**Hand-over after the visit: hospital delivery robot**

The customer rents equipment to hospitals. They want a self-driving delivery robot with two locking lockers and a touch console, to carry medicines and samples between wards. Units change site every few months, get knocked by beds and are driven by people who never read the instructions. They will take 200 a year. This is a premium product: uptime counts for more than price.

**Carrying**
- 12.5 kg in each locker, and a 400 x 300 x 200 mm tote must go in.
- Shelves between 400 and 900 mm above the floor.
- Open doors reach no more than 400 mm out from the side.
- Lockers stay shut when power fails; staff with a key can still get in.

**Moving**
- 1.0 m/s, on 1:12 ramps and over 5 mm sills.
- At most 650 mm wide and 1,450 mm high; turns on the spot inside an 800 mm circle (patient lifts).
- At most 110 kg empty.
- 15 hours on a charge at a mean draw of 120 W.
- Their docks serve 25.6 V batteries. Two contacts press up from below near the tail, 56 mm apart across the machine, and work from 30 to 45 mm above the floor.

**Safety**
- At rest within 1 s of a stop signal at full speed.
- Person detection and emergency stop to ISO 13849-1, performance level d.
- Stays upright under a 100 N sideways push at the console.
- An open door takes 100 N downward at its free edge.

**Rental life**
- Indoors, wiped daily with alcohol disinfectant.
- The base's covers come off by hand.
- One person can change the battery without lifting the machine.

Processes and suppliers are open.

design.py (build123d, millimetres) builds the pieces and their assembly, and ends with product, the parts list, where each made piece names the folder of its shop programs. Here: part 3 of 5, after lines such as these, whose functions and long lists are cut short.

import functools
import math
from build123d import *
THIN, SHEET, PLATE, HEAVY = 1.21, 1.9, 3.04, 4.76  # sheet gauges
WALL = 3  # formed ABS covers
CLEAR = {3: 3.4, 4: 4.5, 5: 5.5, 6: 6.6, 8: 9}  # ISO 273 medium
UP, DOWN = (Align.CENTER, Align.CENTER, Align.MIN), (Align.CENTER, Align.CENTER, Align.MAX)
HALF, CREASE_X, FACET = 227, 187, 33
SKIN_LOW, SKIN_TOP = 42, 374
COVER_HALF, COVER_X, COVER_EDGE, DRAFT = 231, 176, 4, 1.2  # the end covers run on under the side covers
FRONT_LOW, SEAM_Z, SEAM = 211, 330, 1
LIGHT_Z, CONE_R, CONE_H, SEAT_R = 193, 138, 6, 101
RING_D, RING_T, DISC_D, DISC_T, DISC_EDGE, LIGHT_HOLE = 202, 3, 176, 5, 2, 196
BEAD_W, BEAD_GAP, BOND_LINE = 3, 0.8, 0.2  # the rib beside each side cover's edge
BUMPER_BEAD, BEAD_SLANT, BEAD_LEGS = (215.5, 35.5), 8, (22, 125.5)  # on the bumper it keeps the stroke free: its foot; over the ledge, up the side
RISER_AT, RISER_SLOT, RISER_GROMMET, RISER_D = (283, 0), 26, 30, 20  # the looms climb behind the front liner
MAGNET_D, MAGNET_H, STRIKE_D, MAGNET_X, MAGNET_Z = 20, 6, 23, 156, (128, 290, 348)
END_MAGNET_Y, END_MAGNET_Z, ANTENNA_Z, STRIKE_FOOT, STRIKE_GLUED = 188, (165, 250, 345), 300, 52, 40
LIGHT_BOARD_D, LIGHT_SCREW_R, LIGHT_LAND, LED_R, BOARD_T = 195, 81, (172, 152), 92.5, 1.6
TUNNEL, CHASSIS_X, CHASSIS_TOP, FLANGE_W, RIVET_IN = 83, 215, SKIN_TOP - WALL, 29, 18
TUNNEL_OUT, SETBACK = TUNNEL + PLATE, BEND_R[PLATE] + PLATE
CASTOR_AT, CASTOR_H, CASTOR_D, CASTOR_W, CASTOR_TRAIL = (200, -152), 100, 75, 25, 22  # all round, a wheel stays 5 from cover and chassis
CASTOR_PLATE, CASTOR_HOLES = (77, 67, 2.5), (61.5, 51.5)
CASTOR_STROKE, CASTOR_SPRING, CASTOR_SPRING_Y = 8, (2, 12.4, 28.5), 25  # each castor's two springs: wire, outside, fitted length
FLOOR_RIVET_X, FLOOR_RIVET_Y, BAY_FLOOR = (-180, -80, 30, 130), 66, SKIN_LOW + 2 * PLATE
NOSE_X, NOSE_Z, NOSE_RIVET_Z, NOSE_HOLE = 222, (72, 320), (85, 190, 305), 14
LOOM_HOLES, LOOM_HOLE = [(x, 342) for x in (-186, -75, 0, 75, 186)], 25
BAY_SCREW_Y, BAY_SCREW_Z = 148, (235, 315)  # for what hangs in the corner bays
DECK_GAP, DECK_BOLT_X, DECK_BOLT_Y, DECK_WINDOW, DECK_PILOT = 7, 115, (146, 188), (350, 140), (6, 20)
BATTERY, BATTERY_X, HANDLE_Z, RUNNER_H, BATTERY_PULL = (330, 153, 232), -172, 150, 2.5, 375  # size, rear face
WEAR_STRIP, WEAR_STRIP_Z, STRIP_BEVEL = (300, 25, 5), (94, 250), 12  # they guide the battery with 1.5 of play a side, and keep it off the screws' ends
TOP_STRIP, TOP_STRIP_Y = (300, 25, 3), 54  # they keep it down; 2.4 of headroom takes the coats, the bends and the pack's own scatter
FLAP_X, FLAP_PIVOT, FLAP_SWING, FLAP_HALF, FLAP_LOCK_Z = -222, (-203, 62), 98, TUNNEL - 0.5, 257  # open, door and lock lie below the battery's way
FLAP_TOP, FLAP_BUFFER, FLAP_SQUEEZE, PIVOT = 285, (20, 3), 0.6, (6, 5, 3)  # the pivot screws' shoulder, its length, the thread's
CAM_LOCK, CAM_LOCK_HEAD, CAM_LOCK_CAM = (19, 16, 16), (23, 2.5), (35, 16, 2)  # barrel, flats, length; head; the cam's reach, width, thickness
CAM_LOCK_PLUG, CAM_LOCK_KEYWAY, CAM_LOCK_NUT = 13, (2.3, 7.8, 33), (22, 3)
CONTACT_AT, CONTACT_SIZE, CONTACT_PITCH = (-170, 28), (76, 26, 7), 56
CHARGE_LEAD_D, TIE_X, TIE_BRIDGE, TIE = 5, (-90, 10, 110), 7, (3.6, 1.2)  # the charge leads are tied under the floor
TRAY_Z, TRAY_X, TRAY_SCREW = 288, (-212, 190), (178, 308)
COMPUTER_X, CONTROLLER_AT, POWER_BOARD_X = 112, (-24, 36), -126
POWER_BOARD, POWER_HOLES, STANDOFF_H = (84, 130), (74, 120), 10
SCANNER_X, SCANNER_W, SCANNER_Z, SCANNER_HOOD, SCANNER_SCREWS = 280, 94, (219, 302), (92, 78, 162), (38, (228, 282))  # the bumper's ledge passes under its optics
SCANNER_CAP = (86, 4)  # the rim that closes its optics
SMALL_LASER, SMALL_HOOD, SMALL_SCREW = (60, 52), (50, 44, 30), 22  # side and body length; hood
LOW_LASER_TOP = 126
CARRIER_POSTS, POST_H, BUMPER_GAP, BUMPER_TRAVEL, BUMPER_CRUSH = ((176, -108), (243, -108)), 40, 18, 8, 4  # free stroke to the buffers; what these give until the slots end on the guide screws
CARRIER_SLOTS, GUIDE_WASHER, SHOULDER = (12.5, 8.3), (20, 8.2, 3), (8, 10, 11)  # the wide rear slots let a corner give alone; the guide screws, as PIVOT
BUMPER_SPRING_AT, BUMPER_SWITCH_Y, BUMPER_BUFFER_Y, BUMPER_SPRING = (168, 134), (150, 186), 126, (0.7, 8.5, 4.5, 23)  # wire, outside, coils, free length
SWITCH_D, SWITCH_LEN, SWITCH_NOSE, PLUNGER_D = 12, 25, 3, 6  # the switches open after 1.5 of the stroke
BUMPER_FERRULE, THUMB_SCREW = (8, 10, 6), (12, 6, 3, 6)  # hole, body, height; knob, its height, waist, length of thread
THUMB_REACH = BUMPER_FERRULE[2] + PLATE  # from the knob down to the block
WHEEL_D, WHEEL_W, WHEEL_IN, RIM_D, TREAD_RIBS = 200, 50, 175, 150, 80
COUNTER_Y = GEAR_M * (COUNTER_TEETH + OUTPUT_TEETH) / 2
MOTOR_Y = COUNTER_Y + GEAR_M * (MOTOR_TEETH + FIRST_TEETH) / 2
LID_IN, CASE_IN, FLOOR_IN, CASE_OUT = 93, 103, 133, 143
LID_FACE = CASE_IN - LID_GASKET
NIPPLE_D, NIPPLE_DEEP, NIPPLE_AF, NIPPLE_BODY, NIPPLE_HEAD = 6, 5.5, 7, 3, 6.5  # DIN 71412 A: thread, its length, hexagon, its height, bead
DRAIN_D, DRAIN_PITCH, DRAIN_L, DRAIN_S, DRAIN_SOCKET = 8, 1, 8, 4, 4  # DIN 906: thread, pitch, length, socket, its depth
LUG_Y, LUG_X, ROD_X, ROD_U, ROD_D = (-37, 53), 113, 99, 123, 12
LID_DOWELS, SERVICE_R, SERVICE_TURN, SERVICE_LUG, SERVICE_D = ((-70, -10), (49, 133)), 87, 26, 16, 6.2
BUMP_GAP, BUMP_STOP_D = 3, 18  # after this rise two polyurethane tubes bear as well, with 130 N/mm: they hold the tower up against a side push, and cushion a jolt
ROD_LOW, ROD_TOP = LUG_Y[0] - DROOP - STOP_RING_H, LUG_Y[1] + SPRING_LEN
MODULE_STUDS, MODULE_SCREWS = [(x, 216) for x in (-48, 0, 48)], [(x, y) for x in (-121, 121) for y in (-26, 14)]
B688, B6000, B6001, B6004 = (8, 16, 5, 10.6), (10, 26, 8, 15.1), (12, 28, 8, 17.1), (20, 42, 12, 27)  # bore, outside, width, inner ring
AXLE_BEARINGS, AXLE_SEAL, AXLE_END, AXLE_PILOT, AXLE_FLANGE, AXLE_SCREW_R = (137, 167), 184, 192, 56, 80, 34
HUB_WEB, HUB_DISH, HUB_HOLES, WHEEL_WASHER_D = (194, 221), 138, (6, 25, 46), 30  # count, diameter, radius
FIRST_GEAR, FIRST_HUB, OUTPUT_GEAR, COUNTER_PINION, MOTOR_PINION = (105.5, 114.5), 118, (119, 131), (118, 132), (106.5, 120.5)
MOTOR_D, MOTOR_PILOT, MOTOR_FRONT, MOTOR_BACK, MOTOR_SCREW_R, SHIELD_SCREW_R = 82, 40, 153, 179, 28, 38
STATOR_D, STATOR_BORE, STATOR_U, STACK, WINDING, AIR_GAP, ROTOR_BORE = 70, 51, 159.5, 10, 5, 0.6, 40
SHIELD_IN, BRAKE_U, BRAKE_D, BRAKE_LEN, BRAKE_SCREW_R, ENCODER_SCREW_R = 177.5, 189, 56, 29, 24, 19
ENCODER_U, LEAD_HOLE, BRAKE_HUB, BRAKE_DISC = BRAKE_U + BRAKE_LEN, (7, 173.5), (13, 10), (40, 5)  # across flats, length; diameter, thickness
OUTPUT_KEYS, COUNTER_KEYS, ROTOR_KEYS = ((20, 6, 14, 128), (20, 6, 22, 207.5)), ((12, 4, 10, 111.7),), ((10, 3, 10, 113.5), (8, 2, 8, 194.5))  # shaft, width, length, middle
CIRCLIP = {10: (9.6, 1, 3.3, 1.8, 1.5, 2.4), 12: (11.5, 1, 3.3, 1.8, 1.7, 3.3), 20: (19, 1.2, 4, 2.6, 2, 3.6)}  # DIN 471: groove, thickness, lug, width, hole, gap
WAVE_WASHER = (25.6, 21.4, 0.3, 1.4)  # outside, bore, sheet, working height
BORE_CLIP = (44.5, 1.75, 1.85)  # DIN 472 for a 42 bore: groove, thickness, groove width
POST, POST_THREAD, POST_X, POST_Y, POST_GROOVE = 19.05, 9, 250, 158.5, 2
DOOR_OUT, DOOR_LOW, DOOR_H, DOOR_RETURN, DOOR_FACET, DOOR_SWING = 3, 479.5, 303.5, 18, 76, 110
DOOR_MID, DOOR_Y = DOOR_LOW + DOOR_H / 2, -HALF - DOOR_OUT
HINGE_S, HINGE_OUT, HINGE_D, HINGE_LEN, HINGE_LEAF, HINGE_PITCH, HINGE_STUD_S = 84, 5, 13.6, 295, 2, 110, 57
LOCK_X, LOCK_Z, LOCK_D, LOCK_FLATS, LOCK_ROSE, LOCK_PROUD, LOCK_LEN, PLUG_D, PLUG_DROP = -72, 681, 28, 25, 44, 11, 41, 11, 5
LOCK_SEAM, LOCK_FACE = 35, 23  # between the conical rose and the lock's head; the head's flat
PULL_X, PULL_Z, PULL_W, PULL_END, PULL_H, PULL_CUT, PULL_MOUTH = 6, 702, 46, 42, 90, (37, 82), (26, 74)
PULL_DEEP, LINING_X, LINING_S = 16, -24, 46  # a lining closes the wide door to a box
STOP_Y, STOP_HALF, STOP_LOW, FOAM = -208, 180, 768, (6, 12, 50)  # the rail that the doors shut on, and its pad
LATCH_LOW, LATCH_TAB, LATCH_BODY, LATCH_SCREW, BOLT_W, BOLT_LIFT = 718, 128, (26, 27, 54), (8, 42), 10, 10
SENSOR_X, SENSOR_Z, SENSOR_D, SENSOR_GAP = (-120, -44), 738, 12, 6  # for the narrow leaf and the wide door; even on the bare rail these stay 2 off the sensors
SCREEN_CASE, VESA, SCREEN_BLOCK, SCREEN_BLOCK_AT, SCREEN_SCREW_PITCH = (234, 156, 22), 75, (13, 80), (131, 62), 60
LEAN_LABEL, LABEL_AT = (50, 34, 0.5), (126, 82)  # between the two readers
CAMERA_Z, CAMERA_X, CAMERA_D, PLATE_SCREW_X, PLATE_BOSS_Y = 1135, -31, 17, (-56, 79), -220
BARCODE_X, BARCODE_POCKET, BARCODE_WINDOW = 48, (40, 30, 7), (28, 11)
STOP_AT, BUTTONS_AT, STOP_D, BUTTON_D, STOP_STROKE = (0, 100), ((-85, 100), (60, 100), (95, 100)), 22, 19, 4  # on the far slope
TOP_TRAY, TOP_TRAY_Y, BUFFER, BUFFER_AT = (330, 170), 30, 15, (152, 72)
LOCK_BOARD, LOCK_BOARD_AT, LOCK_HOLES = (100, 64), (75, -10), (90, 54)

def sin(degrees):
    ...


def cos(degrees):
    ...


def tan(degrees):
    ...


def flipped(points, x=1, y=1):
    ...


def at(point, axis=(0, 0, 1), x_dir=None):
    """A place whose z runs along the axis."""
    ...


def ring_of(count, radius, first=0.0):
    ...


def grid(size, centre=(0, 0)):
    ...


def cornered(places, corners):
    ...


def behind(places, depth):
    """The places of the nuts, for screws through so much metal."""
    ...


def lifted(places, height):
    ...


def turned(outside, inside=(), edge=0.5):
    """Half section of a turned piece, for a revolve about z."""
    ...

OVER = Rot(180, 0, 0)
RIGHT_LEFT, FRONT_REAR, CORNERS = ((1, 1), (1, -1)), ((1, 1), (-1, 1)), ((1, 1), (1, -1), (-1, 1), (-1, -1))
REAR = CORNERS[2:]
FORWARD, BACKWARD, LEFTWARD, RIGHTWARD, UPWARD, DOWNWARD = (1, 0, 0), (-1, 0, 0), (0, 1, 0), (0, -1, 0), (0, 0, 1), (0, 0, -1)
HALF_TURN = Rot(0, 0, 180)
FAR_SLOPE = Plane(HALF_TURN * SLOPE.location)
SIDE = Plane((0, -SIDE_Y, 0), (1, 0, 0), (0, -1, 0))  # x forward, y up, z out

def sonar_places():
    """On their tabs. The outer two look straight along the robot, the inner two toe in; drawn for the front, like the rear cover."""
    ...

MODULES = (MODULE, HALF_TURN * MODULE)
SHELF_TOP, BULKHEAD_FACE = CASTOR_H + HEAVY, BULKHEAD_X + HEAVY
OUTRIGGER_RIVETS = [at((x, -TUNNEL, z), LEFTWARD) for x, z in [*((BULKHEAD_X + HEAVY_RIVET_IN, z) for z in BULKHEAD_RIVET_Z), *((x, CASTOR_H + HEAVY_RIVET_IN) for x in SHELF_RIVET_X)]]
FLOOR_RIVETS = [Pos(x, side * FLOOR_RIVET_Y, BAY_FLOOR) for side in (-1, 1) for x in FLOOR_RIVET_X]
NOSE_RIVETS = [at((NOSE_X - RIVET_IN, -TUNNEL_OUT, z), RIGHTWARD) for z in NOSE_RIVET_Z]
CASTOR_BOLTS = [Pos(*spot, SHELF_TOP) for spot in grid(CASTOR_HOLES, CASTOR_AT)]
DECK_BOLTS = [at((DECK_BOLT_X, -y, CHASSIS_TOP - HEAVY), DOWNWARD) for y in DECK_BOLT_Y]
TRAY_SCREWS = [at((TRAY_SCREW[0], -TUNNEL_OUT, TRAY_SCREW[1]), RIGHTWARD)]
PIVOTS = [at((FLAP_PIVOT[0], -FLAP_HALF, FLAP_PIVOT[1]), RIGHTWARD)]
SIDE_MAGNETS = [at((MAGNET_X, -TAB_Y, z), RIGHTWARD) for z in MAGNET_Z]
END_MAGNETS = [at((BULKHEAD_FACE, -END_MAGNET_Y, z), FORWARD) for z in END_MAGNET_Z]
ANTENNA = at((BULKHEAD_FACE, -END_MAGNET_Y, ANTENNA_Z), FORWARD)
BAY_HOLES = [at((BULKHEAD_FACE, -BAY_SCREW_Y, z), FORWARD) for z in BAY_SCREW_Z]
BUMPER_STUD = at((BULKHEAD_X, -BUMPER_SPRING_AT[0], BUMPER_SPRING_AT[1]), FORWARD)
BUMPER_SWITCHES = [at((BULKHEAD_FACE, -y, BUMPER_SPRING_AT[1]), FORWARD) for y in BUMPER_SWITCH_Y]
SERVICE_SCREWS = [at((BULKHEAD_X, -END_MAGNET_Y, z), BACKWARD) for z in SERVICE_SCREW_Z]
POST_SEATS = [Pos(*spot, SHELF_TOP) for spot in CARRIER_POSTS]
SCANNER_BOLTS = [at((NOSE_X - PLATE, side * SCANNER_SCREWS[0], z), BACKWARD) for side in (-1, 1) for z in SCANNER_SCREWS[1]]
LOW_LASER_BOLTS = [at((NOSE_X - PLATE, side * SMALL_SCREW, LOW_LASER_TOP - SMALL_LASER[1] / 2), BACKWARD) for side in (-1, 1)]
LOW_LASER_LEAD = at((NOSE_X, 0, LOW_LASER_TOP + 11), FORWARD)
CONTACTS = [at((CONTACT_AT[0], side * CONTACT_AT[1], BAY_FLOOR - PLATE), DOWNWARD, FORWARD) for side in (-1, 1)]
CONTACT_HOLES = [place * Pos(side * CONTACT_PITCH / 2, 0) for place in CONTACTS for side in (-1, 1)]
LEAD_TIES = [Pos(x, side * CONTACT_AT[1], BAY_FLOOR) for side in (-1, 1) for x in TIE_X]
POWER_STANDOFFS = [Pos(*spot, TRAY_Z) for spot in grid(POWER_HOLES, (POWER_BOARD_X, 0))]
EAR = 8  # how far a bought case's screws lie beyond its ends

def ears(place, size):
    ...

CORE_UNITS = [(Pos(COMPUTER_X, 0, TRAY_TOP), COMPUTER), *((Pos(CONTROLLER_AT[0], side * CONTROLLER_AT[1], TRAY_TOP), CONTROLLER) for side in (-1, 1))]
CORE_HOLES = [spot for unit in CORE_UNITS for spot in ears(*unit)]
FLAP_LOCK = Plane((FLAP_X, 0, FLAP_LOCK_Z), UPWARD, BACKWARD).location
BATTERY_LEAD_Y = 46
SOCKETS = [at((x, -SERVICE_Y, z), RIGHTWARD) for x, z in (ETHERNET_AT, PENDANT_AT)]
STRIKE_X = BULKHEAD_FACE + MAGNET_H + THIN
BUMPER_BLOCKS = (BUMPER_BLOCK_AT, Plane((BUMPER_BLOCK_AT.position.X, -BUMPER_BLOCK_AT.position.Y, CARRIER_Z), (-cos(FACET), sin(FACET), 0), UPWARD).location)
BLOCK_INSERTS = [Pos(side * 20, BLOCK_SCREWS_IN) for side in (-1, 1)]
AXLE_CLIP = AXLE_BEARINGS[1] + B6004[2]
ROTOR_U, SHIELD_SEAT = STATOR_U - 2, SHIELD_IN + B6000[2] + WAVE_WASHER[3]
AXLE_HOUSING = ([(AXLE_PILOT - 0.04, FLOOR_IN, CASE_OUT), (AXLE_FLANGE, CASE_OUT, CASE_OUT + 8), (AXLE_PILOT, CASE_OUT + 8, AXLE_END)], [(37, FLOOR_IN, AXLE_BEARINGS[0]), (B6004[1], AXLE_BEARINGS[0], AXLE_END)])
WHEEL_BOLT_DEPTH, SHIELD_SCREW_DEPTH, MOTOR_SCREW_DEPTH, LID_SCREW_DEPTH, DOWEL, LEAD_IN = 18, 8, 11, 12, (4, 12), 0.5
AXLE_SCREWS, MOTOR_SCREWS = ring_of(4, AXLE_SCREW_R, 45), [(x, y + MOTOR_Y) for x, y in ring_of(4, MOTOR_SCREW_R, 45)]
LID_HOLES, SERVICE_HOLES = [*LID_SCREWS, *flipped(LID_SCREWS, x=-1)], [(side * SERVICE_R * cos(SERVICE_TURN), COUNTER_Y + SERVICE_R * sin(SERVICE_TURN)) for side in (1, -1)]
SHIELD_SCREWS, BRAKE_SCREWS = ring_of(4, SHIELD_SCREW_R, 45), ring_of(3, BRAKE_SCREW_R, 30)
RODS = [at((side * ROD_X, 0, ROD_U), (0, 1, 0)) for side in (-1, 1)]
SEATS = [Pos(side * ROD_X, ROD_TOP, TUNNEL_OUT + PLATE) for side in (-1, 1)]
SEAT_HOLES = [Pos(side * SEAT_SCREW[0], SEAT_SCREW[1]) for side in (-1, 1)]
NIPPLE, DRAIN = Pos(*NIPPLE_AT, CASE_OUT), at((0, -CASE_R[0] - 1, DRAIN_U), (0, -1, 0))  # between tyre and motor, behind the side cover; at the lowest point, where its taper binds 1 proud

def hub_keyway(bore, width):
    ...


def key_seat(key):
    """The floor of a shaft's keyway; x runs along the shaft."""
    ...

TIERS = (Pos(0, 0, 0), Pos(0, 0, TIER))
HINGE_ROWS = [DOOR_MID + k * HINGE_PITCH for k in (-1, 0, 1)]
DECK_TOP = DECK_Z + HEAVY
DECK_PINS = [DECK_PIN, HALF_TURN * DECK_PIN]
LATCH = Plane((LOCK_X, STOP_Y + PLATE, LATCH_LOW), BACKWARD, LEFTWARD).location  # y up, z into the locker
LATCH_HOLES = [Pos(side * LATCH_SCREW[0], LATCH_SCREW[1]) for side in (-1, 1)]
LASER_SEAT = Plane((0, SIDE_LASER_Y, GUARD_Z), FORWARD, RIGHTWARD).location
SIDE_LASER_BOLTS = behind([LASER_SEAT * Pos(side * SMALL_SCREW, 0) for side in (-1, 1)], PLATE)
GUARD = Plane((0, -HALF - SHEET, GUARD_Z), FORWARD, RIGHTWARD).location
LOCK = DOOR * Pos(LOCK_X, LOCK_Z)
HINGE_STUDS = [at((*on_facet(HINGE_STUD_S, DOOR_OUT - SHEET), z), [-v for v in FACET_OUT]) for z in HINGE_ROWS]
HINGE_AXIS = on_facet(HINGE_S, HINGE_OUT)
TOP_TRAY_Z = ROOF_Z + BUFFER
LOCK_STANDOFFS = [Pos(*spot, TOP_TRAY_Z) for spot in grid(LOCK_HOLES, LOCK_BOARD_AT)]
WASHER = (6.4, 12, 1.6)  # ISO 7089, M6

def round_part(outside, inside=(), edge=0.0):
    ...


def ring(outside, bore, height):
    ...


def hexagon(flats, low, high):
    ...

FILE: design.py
def pin(d, length):
    return round_part([(d, 0, length)], edge=d / 10)


def blind_rivet(grip):
    return round_part([(7, -grip - 4.8, -grip), (4.8, -grip, 0), (10.1, 0, 2)], edge=0.3)


def bearing_ring(size, inner):
    bore, outside, width, race = size
    if inner:
        return ring(race, bore, width)
    shield = outside - (outside - bore) / 4
    return round_part([(outside, 0, width)], [(shield, 0, 0.3), (race + 0.1, 0.3, width - 0.3), (shield, width - 0.3, width)])


def circlip(d):
    groove_d, thick, lug, width, hole, gap = CIRCLIP[d]
    r, across = groove_d / 2, gap / 2 + hole
    with BuildPart() as clip:
        with BuildSketch() as flat:
            with Locations((0, 0.2 * width)):
                Circle(r + 0.8 * width)
            with Locations((-across, -0.6 * r), (across, -0.6 * r)):
                Rectangle(2 * hole, r + lug, align=(Align.CENTER, Align.MAX))
            Circle(r + lug, mode=Mode.INTERSECT)
            Circle(r, mode=Mode.SUBTRACT)
            Rectangle(gap, r + 2 * lug, align=(Align.CENTER, Align.MAX), mode=Mode.SUBTRACT)
            fillet(flat.vertices(), 0.15 * width)
            with Locations(*[(side * across, -math.sqrt((r + lug - hole) ** 2 - across**2)) for side in (-1, 1)]):
                Circle(hole / 2, mode=Mode.SUBTRACT)
        extrude(amount=thick)
    return clip.part


def bore_circlip():
    with BuildPart() as clip:
        add(ring(BORE_CLIP[0], BORE_CLIP[0] - 8, BORE_CLIP[1]))
        Box(8, BORE_CLIP[0], 8, align=(Align.CENTER, Align.MAX, Align.CENTER), mode=Mode.SUBTRACT)
    return clip.part


def parallel_key(key):
    with BuildPart() as part:
        with BuildSketch():
            SlotOverall(key[2], key[1])
        extrude(amount=key[1])
    return part.part


def wave_washer():
    outside, bore, sheet, height = WAVE_WASHER
    rim = lambda d: Edge.make_spline([(d / 2 * cos(a), d / 2 * sin(a), (height - sheet) / 2 * (1 + cos(3 * a))) for a in range(0, 360, 10)], periodic=True)
    with BuildPart() as washer:
        extrude(Face.make_surface_from_curves(rim(bore), rim(outside)), sheet, dir=UPWARD)
    return washer.part


def cable_tie(width, height, corner):
    """Drawn tight round a room of that size, with its head on +x."""
    strap, thick = TIE
    with BuildPart() as tie:
        with BuildSketch():
            RectangleRounded(width + 2 * thick, height + 2 * thick, corner + thick)
            with Locations((width / 2, 0)):
                Rectangle(4.6, 5, align=(Align.MIN, Align.CENTER))
            RectangleRounded(width, height, corner, mode=Mode.SUBTRACT)
        extrude(amount=strap / 2, both=True)
    return tie.part


def grommet(hole, bore, panel, lip=2):
    return round_part([(hole + 2 * lip, -panel - 2, -panel), (hole, -panel, 0), (hole + 2 * lip, 0, 2)], [(bore, -panel - 2, 2)], 0.5)


PLUG = (9, 4)  # a mated cable plug: diameter, height
BAY_PORTS = [(x, y) for x in (20, 0, -20) for y in (-10, 10)]
SAFETY_PORTS = [(x, y) for x in (24, 8, -8, -24) for y in (17, 0, -17)]
CONTROLLER_PORTS = [(-10, 0), (8, 0), (24, 0), (36, 0), *((x, y) for x in (-36, -24) for y in (-12, 12))]  # bus, safety, motor, encoder; two for plus, two for minus
COMPUTER_PORTS = [*((x, y) for x in range(-50, 51, 20) for y in (-45, -15, 15, 45)), (40, 0)]
TOP_PORTS = [(x, y) for x in (-36, -12, 12, 36) for y in (-36, 36)]
CONVERTER_PORTS = [(24, 0), (-24, 10), (-24, -10)]
JUNCTION_PORTS = [(x, 0) for x in (-21, -7, 7, 21)]  # buttons and stop button from the riser; stop button and buttons from the hood

SCANNER_PORTS = [(SCANNER_X - 30, side * 24) for side in (-1, 1)]
BATTERY_LOW, BATTERY_PORTS = BAY_FLOOR + RUNNER_H, [at((BATTERY_X, side * BATTERY_LEAD_Y, 215), BACKWARD) for side in (-1, 1)]
LASER_PORT = at((0, SMALL_LASER[0] / 2, 13), LEFTWARD)
LATCH_PORTS = [Pos(0, y, LATCH_BODY[1]) for y in (40, SENSOR_Z - LATCH_LOW, 8)]  # to the lock board, and from the leaf's and the door's sensors
SCREEN_PORT = at((-70, 30, -SCREEN_CASE[2]), DOWNWARD)
SONAR_LEN, SENSOR_LEN, ANTENNA_LEN, PANEL_DEEP = 44, 45, 56, {STOP_D: 47, BUTTON_D: 30}
SENSOR_TIP = STOP_Y - DOOR_Y - SHEET - SENSOR_GAP
READER_DEEP, CAMERA_DEEP, ENGINE_DEEP, ENCODER_H = 14, 14, 16, 11
CASTOR_AXLE = (-CASTOR_TRAIL, 0, CASTOR_D / 2 - CASTOR_H)
CASTOR_SEATS = [Pos(-CASTOR_TRAIL, side * CASTOR_SPRING_Y, CASTOR_AXLE[2] + 7) for side in (-1, 1)]
BOLT_Z = LOCK_LEN + DOOR_Y - 0.3 - BOLT_W / 2 - STOP_Y - PLATE
BOLT_DROP, BOLT_HEAD = 9, 14


def plugs(places):
    return [place * Cylinder(PLUG[0] / 2, PLUG[1], align=UP, mode=Mode.PRIVATE) for place in places]


def cased(size, ports, screw=3):
    """A cased unit with two screw ears; its plugs stand on top."""
    with BuildPart() as unit:
        with BuildSketch():
            RectangleRounded(size[0] + 2 * EAR + 11, 24, 3)
            with Locations(*ears(Pos(), size)):
                Circle(CLEAR[screw] / 2, mode=Mode.SUBTRACT)
        extrude(amount=2)
        with BuildSketch():
            RectangleRounded(*size[:2], 4)
        extrude(amount=size[2])
        add(plugs([Pos(*port, size[2]) for port in ports]))
    return unit.part


def castor_plate():
    t = CASTOR_PLATE[2]
    with BuildPart() as plate:
        with BuildSketch():
            RectangleRounded(*CASTOR_PLATE[:2], 6)
            with Locations(*grid(CASTOR_HOLES)):
                Circle(CLEAR[6] / 2, mode=Mode.SUBTRACT)
        extrude(amount=-t)
        revolve(turned([(15, -17, -14.1), (10, -14.1, -6.9), (44, -6.9, -t)], edge=0.5), Axis.Z)  # upper race and king pin
    return plate.part


def castor_fork():
    back, ear = -CASTOR_TRAIL - 10, CASTOR_SEATS[0].position.Z + CASTOR_SPRING[2]
    with BuildPart() as fork:
        with BuildSketch(Plane.XZ):
            Polygon((24, -11.5), (-24, -11.5), (back, ear + 2.5), (back, CASTOR_AXLE[2] - 9), (10 - CASTOR_TRAIL, CASTOR_AXLE[2] - 9), (24, -20), align=None)
            with Locations((-CASTOR_TRAIL, CASTOR_AXLE[2] + CASTOR_STROKE / 2)):
                RectangleRounded(8.1, CASTOR_STROKE + 8, 4, mode=Mode.SUBTRACT)
        extrude(amount=18.5, both=True)
        with Locations(*lifted(CASTOR_SEATS, CASTOR_SPRING[2])):
            Box(14, 14, 2.5, align=UP)
            Cylinder(4, 5, align=DOWN)
        with Locations((0, 0, -14)):
            Box(120, 32, CASTOR_H, align=DOWN, mode=Mode.SUBTRACT)
        revolve(turned([(48, -11.5, -7)]), Axis.Z)  # lower race
        Hole(10.1 / 2)
    return fork.part


def castor_axle():
    """It rises in the fork's slots, against a spring on each end."""
    with BuildPart() as axle:
        with Locations(at(CASTOR_AXLE, LEFTWARD)):
            Cylinder(8 / 2, 2 * CASTOR_SPRING_Y)
        with Locations(*CASTOR_SEATS):
            Box(14, 12.6, 14, align=DOWN)
            Cylinder(4, 5, align=UP)
    return axle.part


def castor_wheel():
    with BuildPart() as wheel:
        Cylinder(CASTOR_D / 2, CASTOR_W)
        fillet(wheel.edges().filter_by(GeomType.CIRCLE), 4)
        Cylinder(9, 31.6)
        Hole(8.1 / 2)
    return wheel.part


def battery():
    length, width, height = BATTERY
    reach = BATTERY_X - FLAP_X - SHEET - FLAP_BUFFER[1] + FLAP_SQUEEZE  # the shut door presses the pack against the floor's lip
    with BuildPart() as pack:
        with Locations((BATTERY_X + length / 2, 0, BATTERY_LOW)):
            Box(*BATTERY, align=UP)
            fillet(pack.edges(), 4)
            with Locations((0, -50), (0, 50)):
                Box(length - 30, 12, RUNNER_H, align=DOWN)  # runners
        with BuildSketch(Plane.XY.offset(HANDLE_Z)):
            with Locations((BATTERY_X, 0)):
                RectangleRounded(2 * reach, 124, 14)
                RectangleRounded(2 * reach - 24, 100, 6, mode=Mode.SUBTRACT)
        extrude(amount=8, both=True)
        add(plugs(BATTERY_PORTS))
    return pack.part


def wear_strip(size):
    """Both ends are bevelled, so that the pack rides up on it."""
    length, width, thick = size
    half = [(length / 2, 0), (length / 2, 0.5), (length / 2 - STRIP_BEVEL, thick)]
    with BuildPart() as strip:
        with BuildSketch(Plane.XZ):
            Polygon(*half, *flipped(half, x=-1)[::-1], align=None)
        extrude(amount=width / 2, both=True)
    return strip.part


def cam_lock_barrel():
    d, flats, length = CAM_LOCK
    with BuildPart() as barrel:
        Cylinder(d / 2, length, align=DOWN)
        Box(d, flats, 2 * length, mode=Mode.INTERSECT)
        Cylinder(CAM_LOCK_HEAD[0] / 2, CAM_LOCK_HEAD[1], align=UP)
        chamfer(barrel.edges().group_by(Axis.Z)[-1], 1)
        Hole(CAM_LOCK_PLUG / 2 + 0.05)
    return barrel.part


def cam_lock_plug():
    """With its cam and the cam's screw."""
    reach, width, thick = CAM_LOCK_CAM
    seat = -CAM_LOCK[2] - 0.2
    with BuildPart() as plug:
        with Locations((0, 0, CAM_LOCK_HEAD[1])):
            Cylinder(CAM_LOCK_PLUG / 2, CAM_LOCK_HEAD[1] - seat, align=DOWN)
            Box(*CAM_LOCK_KEYWAY, mode=Mode.SUBTRACT)
        with BuildSketch(Plane.XY.offset(seat)) as cam:
            Circle(width / 2)
            Rectangle(reach, width, align=(Align.MIN, Align.CENTER))
            fillet(cam.vertices().group_by(Axis.X)[-1], 3)
        extrude(amount=-thick)
        with BuildSketch(Plane.XY.offset(seat - thick)):
            RegularPolygon(8 / 2, 6, major_radius=False)
        extrude(amount=-3.5)
    return plug.part


def cam_lock_nut():
    with BuildPart() as ring_nut:
        with BuildSketch(Plane.XY.offset(-SHEET)):
            RegularPolygon(CAM_LOCK_NUT[0] / 2, 6, major_radius=False)
            Circle(CAM_LOCK[0] / 2 + 0.05, mode=Mode.SUBTRACT)
        extrude(amount=-CAM_LOCK_NUT[1])
    return ring_nut.part


def bumper_switch():
    """It screws into the bulkhead; its plunger has more stroke than the bumper."""
    stroke = BUMPER_TRAVEL + BUMPER_CRUSH
    return round_part([(SWITCH_D, SWITCH_NOSE - SWITCH_LEN, SWITCH_NOSE)], [(0, SWITCH_NOSE - SWITCH_LEN, -9 - stroke), (PLUNGER_D + 2.1, -9 - stroke, -6), (PLUNGER_D + 0.1, -6, SWITCH_NOSE)])


def switch_plunger():
    return round_part([(PLUNGER_D + 2, -8, -6), (PLUNGER_D, -6, BUMPER_GAP)], edge=0.5)


def bumper_ferrule():
    """Its neck is tapped: the thumb screw is turned through it once, and then hangs in it by its waist."""
    hole, body, height = BUMPER_FERRULE
    return round_part([(hole, -2.5, 0), (body, 0, height)], [(4.5, -2.5, height - 2), (4, height - 2, height)])


def thumb_screw():
    knob, height, waist, thread = THUMB_SCREW
    with BuildPart() as screw:
        revolve(turned([(4, -THUMB_REACH - thread, -THUMB_REACH), (waist, -THUMB_REACH, 0), (knob, 0, height)], edge=0.4), Axis.Z)
        with PolarLocations(knob / 2, 16):
            Cylinder(0.6, 3 * height, mode=Mode.SUBTRACT)
    return screw.part


def lean_label():
    with BuildPart() as label:
        with BuildSketch():
            RectangleRounded(*LEAN_LABEL[:2], 4)
        extrude(amount=LEAN_LABEL[2])
    return label.part


def panel_socket(size):
    thread, rim, height, tail = size
    return round_part([(thread, -tail, 0), (rim, 0, height)], [(0, -tail, height - 8), (0.7 * thread, height - 8, height)])


def charge_contact():
    with BuildPart() as contact:
        Box(*CONTACT_SIZE, align=UP)
        chamfer(contact.edges().group_by(Axis.Z)[-1], 2)
        with Locations(*[(side * CONTACT_PITCH / 2, 0, CONTACT_SIZE[2]) for side in (-1, 1)]):
            CounterBoreHole(CLEAR[3] / 2, 3.3, CONTACT_SIZE[2] / 2)
    return contact.part


def safety_scanner():
    low, top = SCANNER_Z
    with BuildPart() as scanner:
        with BuildSketch(Plane.XY.offset(low)):
            with Locations((SCANNER_X, 0)):
                Circle(SCANNER_W / 2)
                Rectangle(SCANNER_X - NOSE_X, SCANNER_W, align=(Align.MAX, Align.CENTER))
        extrude(amount=top - low)
        with Locations((SCANNER_X, 0, low)):
            Cone(SCANNER_HOOD[1] / 2, SCANNER_HOOD[0] / 2, low - SCANNER_HOOD[2], align=DOWN)
        with Locations((SCANNER_X, 0, SCANNER_HOOD[2])):
            Cylinder(SCANNER_CAP[0] / 2, SCANNER_CAP[1], align=UP)
        with Locations(*SCANNER_BOLTS):
            Hole(5 / 2, PLATE + 10)
        add(plugs([Pos(*port, top) for port in SCANNER_PORTS]))
    return scanner.part


LASER_HOLES = [*[at((0, side * SMALL_SCREW, 0), DOWNWARD) for side in (-1, 1)], *[at((side * SMALL_SCREW, -SMALL_LASER[0] / 2, SMALL_LASER[1] / 2), RIGHTWARD) for side in (-1, 1)]]


def small_laser():
    side, length = SMALL_LASER
    with BuildPart() as laser:
        with BuildSketch():
            RectangleRounded(side, side, 4)
        extrude(amount=length)
        with Locations((0, 0, length)):
            Cone(SMALL_HOOD[0] / 2, SMALL_HOOD[1] / 2, SMALL_HOOD[2], align=UP)
        with Locations(*LASER_HOLES):
            Hole(4 / 2, 9)
        add(plugs([LASER_PORT]))
    return laser.part


def spacer_post():
    with BuildPart() as post:
        add(hexagon(10, 0, POST_H))
        Cylinder(6 / 2, 10, align=DOWN)
        with Locations((0, 0, POST_H)):
            Hole(6 / 2, 14)
    return post.part


def guide_rod():
    with BuildPart() as rod:
        revolve(turned([(ROD_D - 0.04, ROD_LOW, ROD_TOP)], edge=0.6), Axis.Z)
        with Locations((0, 0, ROD_LOW), (0, 0, ROD_TOP)):
            Hole(6 / 2, 16)
    return rod.part


def tyre():
    with BuildPart() as tread:
        add(ring(WHEEL_D, RIM_D, WHEEL_W))
        fillet(tread.edges().filter_by(GeomType.CIRCLE).filter_by(lambda e: e.radius > RIM_D / 2 + 1), 9)
        with PolarLocations(WHEEL_D / 2, TREAD_RIBS, 180 / TREAD_RIBS):
            Box(4, 2.5, 3 * WHEEL_W, mode=Mode.SUBTRACT)
    return tread.part


def stator():
    low, top = STATOR_U, STATOR_U + STACK
    return round_part([(STATOR_D - 4, low - WINDING, low), (STATOR_D, low, top), (STATOR_D - 4, top, top + WINDING)], [(STATOR_BORE + 2.6, low - WINDING, low), (STATOR_BORE, low, top), (STATOR_BORE + 2.6, top, top + WINDING)])


ENCODER_SCREWS = ring_of(2, ENCODER_SCREW_R)
BRAKE_PORT, ENCODER_PORT = at((0, BRAKE_D / 2, BRAKE_U + 16), LEFTWARD), at((0, 15, ENCODER_U + 5), LEFTWARD)


def grease_nipple():
    with BuildPart() as nipple:
        Cylinder(NIPPLE_D / 2, NIPPLE_DEEP, align=DOWN)
        chamfer(nipple.edges().group_by(Axis.Z)[0], 0.6)
        with BuildSketch():
            RegularPolygon(NIPPLE_AF / 2, 6, major_radius=False, rotation=30)
        extrude(amount=NIPPLE_BODY)
        with BuildSketch(Plane(origin=(0, 0, NIPPLE_BODY), x_dir=FORWARD, z_dir=RIGHTWARD)):
            Polygon((0, 0), (3, 0), (2.45, 1.4), (2.45, 2.8), (NIPPLE_HEAD / 2, 3.8), (NIPPLE_HEAD / 2, 4.9), (1.6, 7.5), (0, 7.5), align=None)
        revolve(axis=Axis.Z)
        with Locations((0, 0, NIPPLE_BODY + 7.5)):
            Cylinder(1, 1, mode=Mode.SUBTRACT)
            with Locations((0, 0, -0.9)):
                Sphere(0.9)  # the ball that closes it
        with Locations((0, 0, -NIPPLE_DEEP)):
            Cylinder(1.25, NIPPLE_DEEP + NIPPLE_BODY, align=UP, mode=Mode.SUBTRACT)
    return nipple.part


def drain_plug():
    with BuildPart() as plug:
        Cone(DRAIN_D / 2 - DRAIN_L / 64, DRAIN_D / 2 + DRAIN_L / 64, DRAIN_L, align=DOWN)  # the thread tapers 1:16
        chamfer(plug.edges().group_by(Axis.Z)[0] + plug.edges().group_by(Axis.Z)[-1], 0.6 * DRAIN_PITCH)
        with BuildSketch():
            RegularPolygon(DRAIN_S / 2, 6, major_radius=False)
        extrude(amount=-DRAIN_SOCKET, mode=Mode.SUBTRACT)
    return plug.part


def brake_body():
    with BuildPart() as body:
        armature = BRAKE_U + BRAKE_DISC[1] + 0.2  # released
        revolve(turned([(BRAKE_D, armature, ENCODER_U)], [(16, armature, ENCODER_U)]), Axis.Z)
        with Locations(*[(*spot, BRAKE_U) for spot in BRAKE_SCREWS]):
            Cylinder(3, 6, align=UP)
            Hole(CLEAR[3] / 2, 40)
        with Locations(*[(*spot, ENCODER_U) for spot in ENCODER_SCREWS]):
            Hole(3 / 2, 7)
        add(plugs([BRAKE_PORT * Pos(0, 0, -1)]))
    return body.part


def brake_hub():
    with BuildPart() as hub:
        add(hexagon(BRAKE_HUB[0], BRAKE_U, BRAKE_U + BRAKE_HUB[1]))
        Hole(ROTOR_KEYS[1][0] / 2, 300)
        add(hub_keyway(*ROTOR_KEYS[1][:2]), mode=Mode.SUBTRACT)
    return hub.part


def brake_disc():
    """It floats on the hub's hexagon: the armature presses it on to the end shield, and both faces brake."""
    with BuildPart() as disc:
        with BuildSketch(Plane.XY.offset(BRAKE_U)):
            Circle(BRAKE_DISC[0] / 2)
            RegularPolygon(BRAKE_HUB[0] / 2 + 0.04, 6, major_radius=False, mode=Mode.SUBTRACT)
        extrude(amount=BRAKE_DISC[1])
    return disc.part


def encoder_case():
    with BuildPart() as case:
        with BuildSketch():
            SlotOverall(2 * ENCODER_SCREW_R + 8, 8)
            with Locations(*ENCODER_SCREWS):
                Circle(CLEAR[3] / 2, mode=Mode.SUBTRACT)
        extrude(amount=2)
        Cylinder(15, ENCODER_H, align=UP)
        revolve(turned([(8, 0, 1), (26, 1, ENCODER_H - 1.5)], edge=0), Axis.Z, mode=Mode.SUBTRACT)
    return case.part


def hinge_web(turn):
    """Section of the fixed leaf's web, about the hinge's axis, with the door turned by so much."""
    reach = Vector(POST_X - THIN - HINGE_LEAF / 2, -POST_Y - POST / 2) - Vector(HINGE_AXIS)
    with BuildSketch() as web:
        with Locations(Rot(0, 0, math.degrees(math.atan2(reach.Y, reach.X)) - turn)):
            Rectangle(reach.length + 0.4, HINGE_LEAF, align=(Align.MIN, Align.CENTER))
    return web.sketch


HINGE_SCREWS = [at((POST_X - THIN - HINGE_LEAF, -POST_Y, z), BACKWARD) for z in HINGE_ROWS]
HINGE = Pos(*HINGE_AXIS, DOOR_MID)


def hinge_fixed_leaf():
    with BuildPart() as fixed:
        with BuildSketch():
            Circle(9 / 2)
            add(hinge_web(0))
            with Locations((POST_X - THIN - HINGE_LEAF / 2 - HINGE_AXIS[0], -POST_Y - HINGE_AXIS[1])):
                Rectangle(HINGE_LEAF, POST)
        extrude(amount=HINGE_LEN / 2 - 3.1, both=True)
        with Locations(*[HINGE.inverse() * screw for screw in HINGE_SCREWS]):
            Hole(CLEAR[5] / 2, 3)  # wide, to set the door's gaps
    return fixed.part


def hinge_moving_leaf():
    with BuildPart() as moving:
        with BuildSketch():
            Circle(HINGE_D / 2)
            with Locations(Rot(0, 0, FACET) * Pos(0, HINGE_OUT - DOOR_OUT + SHEET + HINGE_LEAF / 2)):
                Rectangle(HINGE_S - HINGE_STUD_S + 8, HINGE_LEAF, align=(Align.MAX, Align.CENTER))
        extrude(amount=HINGE_LEN / 2, both=True)
        with BuildSketch():
            Circle(9.1 / 2)
            add([hinge_web(DOOR_SWING * k / 8) for k in range(9)])
        extrude(amount=HINGE_LEN / 2 - 3, both=True, mode=Mode.SUBTRACT)
        with Locations(*[HINGE.inverse() * stud for stud in HINGE_STUDS]):
            Hole(5.7 / 2, 3)
    return moving.part


def plug_lug(angle, play):
    """The lug that stops the key's quarter turn, or its track."""
    return Pos(0, -PLUG_DROP) * Rot(0, 0, 150 - angle) * Cylinder(8 + play, 4 + 2 * play, angle, align=None, mode=Mode.PRIVATE).moved(Pos(0, 0, -30 - play))


def lock_barrel():
    with BuildPart() as barrel:
        with BuildSketch():
            Circle(LOCK_D / 2)
            Rectangle(LOCK_FLATS, LOCK_D, mode=Mode.INTERSECT)
        extrude(amount=2 - LOCK_LEN)
        with BuildSketch(Plane.XZ):
            rose = [(LOCK_ROSE / 2, 0), (LOCK_ROSE / 2, 1), (LOCK_SEAM / 2 + 0.5, 4), (LOCK_SEAM / 2, 4), (LOCK_SEAM / 2, 2)]
            head = [(LOCK_SEAM / 2 - 0.7, 2), (LOCK_SEAM / 2 - 0.7, 4), (LOCK_FACE / 2, LOCK_PROUD)]
            Polygon((0, 0), *rose, *head, (0, LOCK_PROUD), align=None)
        revolve(axis=Axis.Z)
        with Locations((0, -PLUG_DROP)):
            Hole(PLUG_D / 2 + 0.04)
        add(plug_lug(120, 0.1), mode=Mode.SUBTRACT)
    return barrel.part


CAM_SEAT = Pos(0, -PLUG_DROP, -LOCK_LEN - HEAVY)


def lock_plug():
    with BuildPart() as plug:
        with Locations((0, -PLUG_DROP, -LOCK_LEN)):
            Cylinder(PLUG_D / 2, LOCK_LEN + LOCK_PROUD, align=UP)
            Box(7, 7, HEAVY - 0.2, align=DOWN)
        add(plug_lug(30, 0))
        with Locations((0, -PLUG_DROP - 1, LOCK_PROUD)):
            Box(2, 7, 12, mode=Mode.SUBTRACT)  # keyway
        with Locations(CAM_SEAT):
            Hole(4 / 2, 10)
    return plug.part


def recessed_pull():
    """Its frame has bowed sides and a bevelled mouth, which leaves a lip for the fingers."""
    w, h = (side - 0.3 for side in PULL_CUT)
    bow = [(PULL_END / 2, -PULL_H / 2), (PULL_W / 2, 0), (PULL_END / 2, PULL_H / 2)]
    with BuildPart() as pull:
        with BuildSketch() as frame:
            with BuildLine():
                for side in (1, -1):
                    ThreePointArc(*flipped(bow, x=side))
                    Line(*[(x, side * PULL_H / 2) for x in (-PULL_END / 2, PULL_END / 2)])
            make_face()
            fillet(frame.vertices(), 3.5)
        extrude(amount=3)
        chamfer(pull.edges().group_by(Axis.Z)[-1], 1.5)
        with BuildSketch():
            RectangleRounded(w, h, 1.5)
        extrude(amount=-PULL_DEEP)
        with BuildSketch(Plane.XZ):  # barbs
            half = [(w / 2 + 0.6, -SHEET), (w / 2, -SHEET - 4)]
            Polygon(*half, *flipped(half, x=-1)[::-1], align=None)
        extrude(amount=h / 4, both=True)
        with BuildSketch():
            RectangleRounded(w - 3, h - 3, 1.5)
        extrude(amount=1.5 - PULL_DEEP, mode=Mode.SUBTRACT)
        with BuildSketch():
            RectangleRounded(*PULL_MOUTH, 1.5)
        extrude(amount=3, taper=-35, mode=Mode.SUBTRACT)
    return pull.part


def latch_body():
    width, deep, height = LATCH_BODY
    with BuildPart() as body:
        Box(width, height, deep, align=(Align.CENTER, Align.MIN, Align.MIN))
        with Locations(*LATCH_HOLES):
            Hole(4 / 2, 7)
        with Locations((0, 0, BOLT_Z)):
            Box(BOLT_W + 0.2, 2 * BOLT_HEAD, BOLT_W + 0.2, mode=Mode.SUBTRACT)
        with Locations((0, BOLT_HEAD, BOLT_Z)):
            Box(BOLT_W + 4.4, BOLT_LIFT + 3, BOLT_W + 4.4, align=(Align.CENTER, Align.MIN, Align.CENTER), mode=Mode.SUBTRACT)
        add(plugs(LATCH_PORTS))
    return body.part


def latch_bolt():
    """Its ramp faces the door, so that the door slams shut."""
    front, back = BOLT_Z - BOLT_W / 2, BOLT_Z + BOLT_W / 2
    with BuildPart() as bolt:
        with BuildSketch(Plane.YZ):
            Polygon((BOLT_HEAD, front), (BOLT_HEAD, back), (-BOLT_DROP, back), (-BOLT_DROP, back - 1), (-1, front), align=None)
        extrude(amount=BOLT_W / 2, both=True)
        with Locations((0, BOLT_HEAD, BOLT_Z)):
            Box(BOLT_W + 4, 3, BOLT_W + 4, align=(Align.CENTER, Align.MIN, Align.CENTER))
    return bolt.part


def proximity_switch():
    """Its sensing cap stands out of the threaded barrel."""
    cap = SENSOR_TIP - 6
    return round_part([(SENSOR_D, SENSOR_TIP - SENSOR_LEN, cap), (SENSOR_D - 1.5, cap, SENSOR_TIP)], edge=0.4)


def touch_screen():
    with BuildPart() as screen:
        with BuildSketch():
            RectangleRounded(*SCREEN_CASE[:2], 6)
        extrude(amount=-SCREEN_CASE[2])
        with Locations(*[(*spot, -SCREEN_CASE[2]) for spot in grid((VESA, VESA))]):
            Hole(4 / 2, 9)
        add(plugs([SCREEN_PORT]))
    return screen.part


def reader(opening, rim, proud):
    """A window that fills its opening, on a case that is bonded behind it."""
    with BuildPart() as unit:
        with BuildSketch():
            RectangleRounded(opening[0] - 0.6, opening[1] - 0.6, min(opening) / 10 + 2)
        extrude(amount=proud)
        Box(opening[0] + rim, opening[1] + 6, READER_DEEP, align=DOWN)
    return unit.part


def camera():
    with BuildPart() as unit:
        Box(24, 24, CAMERA_DEEP, align=DOWN)
        revolve(turned([(CAMERA_D, 0, WALL + 0.5)], edge=0.4), Axis.Z)
        with Locations((0, 0, WALL + 0.5)):
            Cone(3, 6.5, 2, align=DOWN, mode=Mode.SUBTRACT)
    return unit.part


def barcode_engine():
    with BuildPart() as unit:
        Box(BARCODE_WINDOW[0] + 4, BARCODE_WINDOW[1] + 5, ENGINE_DEEP, align=DOWN)
        with GridLocations(8, 1, 3, 1):
            Hole(3, 1.5)  # lens and two lamps
    return unit.part


def stop_body():
    with BuildPart() as body:
        revolve(turned([(STOP_D, -PANEL_DEEP[STOP_D], 0), (29.5, 0, 11)]), Axis.Z)
        add(stop_stem(0.1, STOP_STROKE), mode=Mode.SUBTRACT)
    return body.part


def stop_stem(play, stroke):
    return round_part([(16 + 2 * play, -3 - stroke, 0), (12 + 2 * play, 0, 20)])


def stop_head():
    with BuildPart() as head:
        revolve(turned([(40, 20, 36)], edge=0), Axis.Z)
        fillet(head.edges().group_by(Axis.Z)[-1], 9)
        add(stop_stem(0, 0))
    return head.part


def rubber_mount():
    with BuildPart() as mount:
        revolve(turned([(BUFFER, 0, BUFFER)], edge=0.3), Axis.Z)
        with Locations((0, 0, 0), (0, 0, BUFFER)):
            Hole(4 / 2, 4)
    return mount.part


# ================================================================ where every copy stands
HERE, BOTH_ENDS, QUARTER = [Pos()], [Pos(), HALF_TURN], Rot(0, 0, 90)
SIDES = [SIDE.location, HALF_TURN * SIDE.location]
LIGHTS = [side * Pos(0, LIGHT_Z) for side in SIDES]
CASTORS = [Pos(x * CASTOR_AT[0], y * CASTOR_AT[1], CASTOR_H) for x, y in CORNERS]
BAYS = cornered([at((BULKHEAD_FACE, -BAY_SCREW_Y, sum(BAY_SCREW_Z) / 2), FORWARD)], CORNERS)
BAYS = [at(bay.position, bay.z_axis.direction, UPWARD) for bay in BAYS]
SONARS = [HALF_TURN * place for place in sonar_places()]
SWITCHES = cornered(BUMPER_SWITCHES, RIGHT_LEFT)
TOP_MAGNETS, REAR_MAGNETS = cornered(END_MAGNETS[1:], RIGHT_LEFT) + cornered(END_MAGNETS[2:], REAR), cornered(END_MAGNETS[:2], REAR)
COVER_MAGNETS = [*cornered(SIDE_MAGNETS[:2], FRONT_REAR), *cornered(SIDE_MAGNETS[:2], CORNERS[1::2]), *cornered(SIDE_MAGNETS[2:], REAR[:1])]
# Each kind of magnet: its places, the disc that floats on it, and which of them locate a cover
MAGNETS = {"Cover magnet": (COVER_MAGNETS, "Strike disc", (1, 5, 8)), "End magnet": (TOP_MAGNETS, "End disc", (1, 4)), "Rear magnet": (REAR_MAGNETS, "Rear disc", (1,))}
DISCS, DISC_ON = {}, {}
for magnet, (places, floating, locating) in MAGNETS.items():
    for k, place in enumerate(lifted(places, MAGNET_H)):
        kind = "Locating disc" if k in locating else floating
        DISCS.setdefault(kind, []).append(place)
        DISC_ON.setdefault(magnet, []).append(f"{kind}-{len(DISCS[kind])}")
HINGES = [tier * end for end in (HINGE, Pos(-HINGE_AXIS[0], HINGE_AXIS[1], DOOR_MID) * Rot(0, 180, 0)) for tier in TIERS]
LOCKS = [tier * LOCK for tier in TIERS]
LATCHES = [tier * LATCH for tier in TIERS]
LINERS = [tier * at((side * POST_X, 0, DOOR_MID), (-side, 0, 0), LEFTWARD) for side in (1, -1) for tier in TIERS]
LASERS = [at((NOSE_X + SMALL_LASER[0] / 2, 0, LOW_LASER_TOP), DOWNWARD, LEFTWARD), LASER_SEAT * QUARTER.inverse(), HALF_TURN * LASER_SEAT * QUARTER]
GUARDS = [GUARD, HALF_TURN * GUARD * HALF_TURN]
BUTTONS = [FAR_SLOPE.location * Pos(*spot) for spot in BUTTONS_AT]
STOP = FAR_SLOPE.location * Pos(*STOP_AT)
BOARDS = [Pos(POWER_BOARD_X, 0, TRAY_Z + STANDOFF_H), Pos(*LOCK_BOARD_AT, TOP_TRAY_Z + STANDOFF_H)]
POSTS, TIED = cornered(POST_SEATS, RIGHT_LEFT), BAY_FLOOR - SKIN_LOW + CHARGE_LEAD_D / 2  # a tie spans the floor and the lead
AXLE, COUNTER, MOTOR = QUARTER, Pos(0, COUNTER_Y) * QUARTER, Pos(0, MOTOR_Y)
ROTOR = MOTOR * QUARTER


def driven(*places):
    """Places in the drive module, for the right one and the left one."""
    return [module * place for module in MODULES for place in places]


def on_axle(spots, station, way=Pos()):
    return driven(*[Pos(*spot, station) * way for spot in spots])


def on_rods(*heights, way=Pos()):
    return driven(*[rod * Pos(0, 0, height) * way for rod in RODS for height in heights])


def rear_strikes(side):
    """Places on the rear cover's side wall, drawn at the front like the cover; side is -1 on the right."""
    inside = COVER_HALF - WALL - (STRIKE_X - COVER_X) * tan(DRAFT)
    return [at((STRIKE_X, side * inside, z), (0, 0, -side), FORWARD) for z in END_MAGNET_Z[:2]]


def front_strikes(side):
    """On the front cover's side wall, and under its top."""
    inside = COVER_HALF - WALL - (END_MAGNET_Z[1] - FRONT_LOW) * tan(DRAFT)
    return [at((STRIKE_X, side * inside, END_MAGNET_Z[1]), (0, sin(DRAFT), -side * cos(DRAFT)), FORWARD), at((STRIKE_X, side * END_MAGNET_Y, CHASSIS_TOP), LEFTWARD, FORWARD)]


def beads(lean):
    """On the right and the left wall of a cover, which lean in by the draft about this axis."""
    return [Pos(COVER_X, side * (COVER_HALF + BOND_LINE), FRONT_LOW) * Rot(*(Vector(lean) * side * DRAFT)) * Rot(90, 0, 0) * Pos(-COVER_X, -FRONT_LOW, -WALL * (side > 0)) for side in (-1, 1)]


def tiered(places, corners=CORNERS[:1]):
    return [tier * place for corner in corners for tier in TIERS for place in cornered(places, [corner])]


WHERE = {
    # chassis
    "Side plate": BOTH_ENDS, "Right outrigger": BOTH_ENDS, "Left outrigger": BOTH_ENDS, "Battery floor": HERE, "Nose plate": HERE,
    "Outrigger rivet": cornered(OUTRIGGER_RIVETS, CORNERS[::2] + CORNERS[1::2]),
    "Frame rivet": [*FLOOR_RIVETS, *cornered(NOSE_RIVETS, RIGHT_LEFT)],
    "Loom grommet": cornered([at((x, -TUNNEL_OUT, z), RIGHTWARD) for x, z in LOOM_HOLES], RIGHT_LEFT),
    "Module stud": on_axle(MODULE_STUDS, TUNNEL), "Module clinch nut": on_axle(MODULE_SCREWS, TUNNEL, OVER),
    "Nose grommet": [LOW_LASER_LEAD], "Charge contact": CONTACTS, "Contact screw": lifted(CONTACT_HOLES, CONTACT_SIZE[2] / 2),
    "Lead tie": [tie * at((0, 0, -TIED / 2), FORWARD, DOWNWARD) for tie in LEAD_TIES],
    "Castor plate": CASTORS, "Castor fork": CASTORS, "Castor axle": CASTORS, "Castor wheel": [castor * at(CASTOR_AXLE, LEFTWARD) for castor in CASTORS],
    "Castor spring": [castor * seat for castor in CASTORS for seat in CASTOR_SEATS],
    "Castor bolt": [*cornered(CASTOR_BOLTS, RIGHT_LEFT), *cornered(CASTOR_BOLTS[:2] + lifted(CASTOR_BOLTS[2:], SHEET), REAR)],
    "Castor nut": behind(cornered(CASTOR_BOLTS, CORNERS), HEAVY + CASTOR_PLATE[2]),
    "Right sonar bracket": [HALF_TURN], "Left sonar bracket": [HALF_TURN], "Sonar": SONARS, "Sonar nut": behind(SONARS, SHEET),
    "Cover magnet": COVER_MAGNETS, "Rear magnet": REAR_MAGNETS, "End magnet": TOP_MAGNETS, **DISCS,
    "Service bracket": HERE, "Service screw": lifted(cornered(SERVICE_SCREWS, REAR[:1]), SHEET),
    "Ethernet socket": SOCKETS[:1], "Ethernet nut": behind(SOCKETS[:1], SHEET), "Pendant socket": SOCKETS[1:], "Pendant nut": behind(SOCKETS[1:], SHEET),
    "Speaker": BAYS[:2], "Safety controller": BAYS[2:3], "Contactor": BAYS[3:], "Bay screw": lifted(cornered(BAY_HOLES, CORNERS), 2),
    "Antenna": cornered([ANTENNA], RIGHT_LEFT),
    "Safety scanner": HERE, "Scanner screw": SCANNER_BOLTS, "Small laser": LASERS,
    "Laser screw": [*LOW_LASER_BOLTS, *[end * bolt for end in BOTH_ENDS for bolt in SIDE_LASER_BOLTS]],
    "Core tray": HERE, "Tray screw": cornered(TRAY_SCREWS, CORNERS), "Tray clinch nut": behind(cornered(TRAY_SCREWS, CORNERS), 2 * PLATE),

    "Navigation computer": [CORE_UNITS[0][0]], "Motor controller": [place for place, _ in CORE_UNITS[1:]], "Core screw": lifted(CORE_HOLES, 2),
    "Power board": BOARDS[:1], "Lock board": BOARDS[1:], "Standoff": POWER_STANDOFFS + LOCK_STANDOFFS,
    "Board screw": lifted(POWER_STANDOFFS + LOCK_STANDOFFS, STANDOFF_H + BOARD_T),
    "Battery": HERE, "Battery door": HERE, "Door buffer": [at((FLAP_X + SHEET, 0, HANDLE_Z), BACKWARD)],
    "Wear strip": [at((0, side * TUNNEL, z), (0, -side, 0), FORWARD) for side in (-1, 1) for z in WEAR_STRIP_Z],
    "Top strip": [at((0, side * TOP_STRIP_Y, TRAY_Z), DOWNWARD, FORWARD) for side in (-1, 1)],
    "Cam lock barrel": [FLAP_LOCK], "Cam lock plug": [FLAP_LOCK], "Cam lock nut": [FLAP_LOCK],
    "Pivot clinch nut": behind(cornered(PIVOTS, RIGHT_LEFT), SHEET), "Pivot screw": lifted(cornered(PIVOTS, RIGHT_LEFT), 0.9 - SHEET),
    # bumper
    "Bumper": HERE, "Bumper block": BUMPER_BLOCKS, "Bumper carrier": HERE,
    "Bumper insert": [block * insert for block in BUMPER_BLOCKS for insert in BLOCK_INSERTS],
    "Bumper ferrule": [block * insert * Pos(0, 0, PLATE) for block in BUMPER_BLOCKS for insert in BLOCK_INSERTS],
    "Bumper screw": [block * insert * Pos(0, 0, THUMB_REACH) for block in BUMPER_BLOCKS for insert in BLOCK_INSERTS],
    "Bumper post": POSTS, "Post nut": behind(POSTS, HEAVY), "Post washer": lifted(POSTS, POST_H),
    "Guide washer": lifted(POSTS, POST_H + GUIDE_WASHER[2] + PLATE), "Guide screw": lifted(POSTS, POST_H),
    "Bumper stud": cornered([BUMPER_STUD], RIGHT_LEFT), "Bumper spring": lifted(cornered([BUMPER_STUD], RIGHT_LEFT), HEAVY),
    "Bumper switch": SWITCHES, "Switch plunger": SWITCHES, "Switch nut": behind(SWITCHES, HEAVY),
    "Bumper buffer": [at((BULKHEAD_FACE, side * BUMPER_BUFFER_Y, BUMPER_SPRING_AT[1]), BACKWARD) for side in (-1, 1)],
    "Bumper bead": [wall * Pos(*BUMPER_BEAD, inside) * Rot(0, 0, -BEAD_SLANT) * Rot(0, turn, 0) for wall, inside, turn in zip(beads(DOWNWARD), (0, WALL), (-90, 90))],
    # base covers
    "Front cover": HERE, "Rear top cover": [HALF_TURN], "Rear cover": [HALF_TURN],
    "Front bead": beads(FORWARD), "Rear top bead": [HALF_TURN * place for place in beads(FORWARD)], "Rear bead": [HALF_TURN * place for place in beads(DOWNWARD)],
    "Cover strike": [HALF_TURN * place for side in (1, -1) for place in rear_strikes(side)],
    "Square strike": [*front_strikes(-1), *front_strikes(1), *(HALF_TURN * front_strikes(side)[1] for side in (1, -1))],
    "Right cover": SIDES[:1], "Left cover": SIDES[1:], "Service hatch": SIDES[:1],
    "Light ring": LIGHTS, "Light disc": lifted(LIGHTS, CONE_H + RING_T), "Light board": lifted(LIGHTS, -BOARD_T),
    "Light screw": [light * Pos(*spot, -BOARD_T) * OVER for light in LIGHTS for spot in ring_of(3, LIGHT_SCREW_R, 90)],
    # drive modules
    "Drive bracket": MODULES, "Guide rod": on_rods(0), "Rod screw": on_rods(ROD_LOW - PLATE, way=OVER), "Top rod screw": on_rods(ROD_TOP + PLATE),
    "Spring seat": driven(*SEATS), "Seat screw": lifted(driven(*[seat * hole for seat in SEATS for hole in SEAT_HOLES]), PLATE),
    "Droop stop": on_rods(ROD_LOW), "Bump stop": on_rods(LUG_Y[1] + BUMP_GAP), "Wheel spring": on_rods(LUG_Y[1]),
    "Guide bush": driven(*[rod * end for rod in RODS for end in (Pos(0, 0, LUG_Y[1]), Pos(0, 0, LUG_Y[0]) * OVER)]),
    "Module washer": on_axle(MODULE_STUDS + MODULE_SCREWS, TUNNEL_OUT + PLATE),
    "Module nut": on_axle(MODULE_STUDS, TUNNEL_OUT + PLATE + WASHER[2]), "Module screw": on_axle(MODULE_SCREWS, TUNNEL_OUT + PLATE + WASHER[2]),
    "Gear case": MODULES, "Gear lid": MODULES, "Lid dowel": on_axle(LID_DOWELS, CASE_IN + DOWEL[1] - 4, OVER), "Lid screw": on_axle(LID_HOLES, LID_IN, OVER),
    "Lid gasket": driven(Pos(0, 0, LID_FACE)), "Grease nipple": driven(NIPPLE), "Drain plug": driven(DRAIN),
    "Axle housing": MODULES, "Axle screw": on_axle(AXLE_SCREWS, AXLE_HOUSING[0][1][2]), "Bearing sleeve": MODULES, "Bearing spacer": MODULES,
    "Axle bearing outer": driven(*[Pos(0, 0, u) for u in AXLE_BEARINGS]), "Axle bearing inner": driven(*[Pos(0, 0, u) for u in AXLE_BEARINGS]),
    "Bore circlip": driven(Pos(0, 0, AXLE_CLIP)), "Axle seal": driven(Pos(0, 0, AXLE_SEAL)),
    "Output shaft": driven(AXLE), "Output gear": driven(AXLE), "Output key": driven(AXLE * key_seat(OUTPUT_KEYS[0])), "Wheel key": driven(AXLE * key_seat(OUTPUT_KEYS[1])),
    "Output circlip": driven(Pos(0, 0, OUTPUT_GEAR[0]) * OVER), "Wheel hub": driven(AXLE), "Tyre": driven(Pos(0, 0, WHEEL_IN)),
    "Wheel washer": driven(Pos(0, 0, HUB_WEB[1])), "Wheel screw": driven(Pos(0, 0, HUB_WEB[1] + HEAVY)),
    "Countershaft": driven(COUNTER), "First gear": driven(COUNTER), "Counter key": driven(COUNTER * key_seat(COUNTER_KEYS[0])),
    "Counter circlip": driven(COUNTER * Pos(0, 0, FIRST_GEAR[0]) * OVER),
    "Counter bearing outer": driven(COUNTER * Pos(0, 0, FLOOR_IN), COUNTER * Pos(0, 0, CASE_IN) * OVER),
    "Counter bearing inner": driven(COUNTER * Pos(0, 0, FLOOR_IN), COUNTER * Pos(0, 0, CASE_IN) * OVER),
    "Motor housing": driven(MOTOR), "Motor screw": on_axle(MOTOR_SCREWS, FLOOR_IN, OVER), "Stator": driven(MOTOR), "Rotor": driven(MOTOR * Pos(0, 0, ROTOR_U)),
    "Rotor shaft": driven(ROTOR), "Motor pinion": driven(ROTOR), "Pinion key": driven(ROTOR * key_seat(ROTOR_KEYS[0])),
    "Pinion circlip": driven(MOTOR * Pos(0, 0, MOTOR_PINION[0]) * OVER), "Brake key": driven(ROTOR * key_seat(ROTOR_KEYS[1])),
    "Front bearing outer": driven(MOTOR * Pos(0, 0, MOTOR_FRONT - B6001[2])), "Front bearing inner": driven(MOTOR * Pos(0, 0, MOTOR_FRONT - B6001[2])),
    "Back bearing outer": driven(MOTOR * Pos(0, 0, SHIELD_IN)), "Back bearing inner": driven(MOTOR * Pos(0, 0, SHIELD_IN)),
    "Wave washer": driven(MOTOR * Pos(0, 0, SHIELD_IN + B6000[2])), "End shield": driven(MOTOR), "Shield screw": driven(*[MOTOR * Pos(*spot, BRAKE_U) for spot in SHIELD_SCREWS]),
    "Brake body": driven(MOTOR), "Brake hub": driven(ROTOR), "Brake disc": driven(ROTOR), "Brake screw": driven(*[MOTOR * Pos(*spot, ENCODER_U) for spot in BRAKE_SCREWS]),
    "Encoder case": driven(MOTOR * Pos(0, 0, ENCODER_U)), "Encoder disc": driven(MOTOR * Pos(0, 0, ENCODER_U + 2)),
    "Encoder screw": driven(*[MOTOR * Pos(*spot, ENCODER_U + 2) for spot in ENCODER_SCREWS]),
    # cabinet
    "Deck": HERE, "Deck spacer": behind(cornered(DECK_BOLTS, CORNERS), HEAVY), "Deck bolt": cornered(DECK_BOLTS, CORNERS), "Deck pin": DECK_PINS,
    "Deck clinch nut": behind(cornered(DECK_BOLTS, CORNERS), DECK_GAP + 2 * HEAVY), "Deck grommet": [Pos(*RISER_AT, DECK_TOP)],
    "Post": [end * Pos(POST_X + POST / 2, side * POST_Y) for end in BOTH_ENDS for side in (-1, 1)],
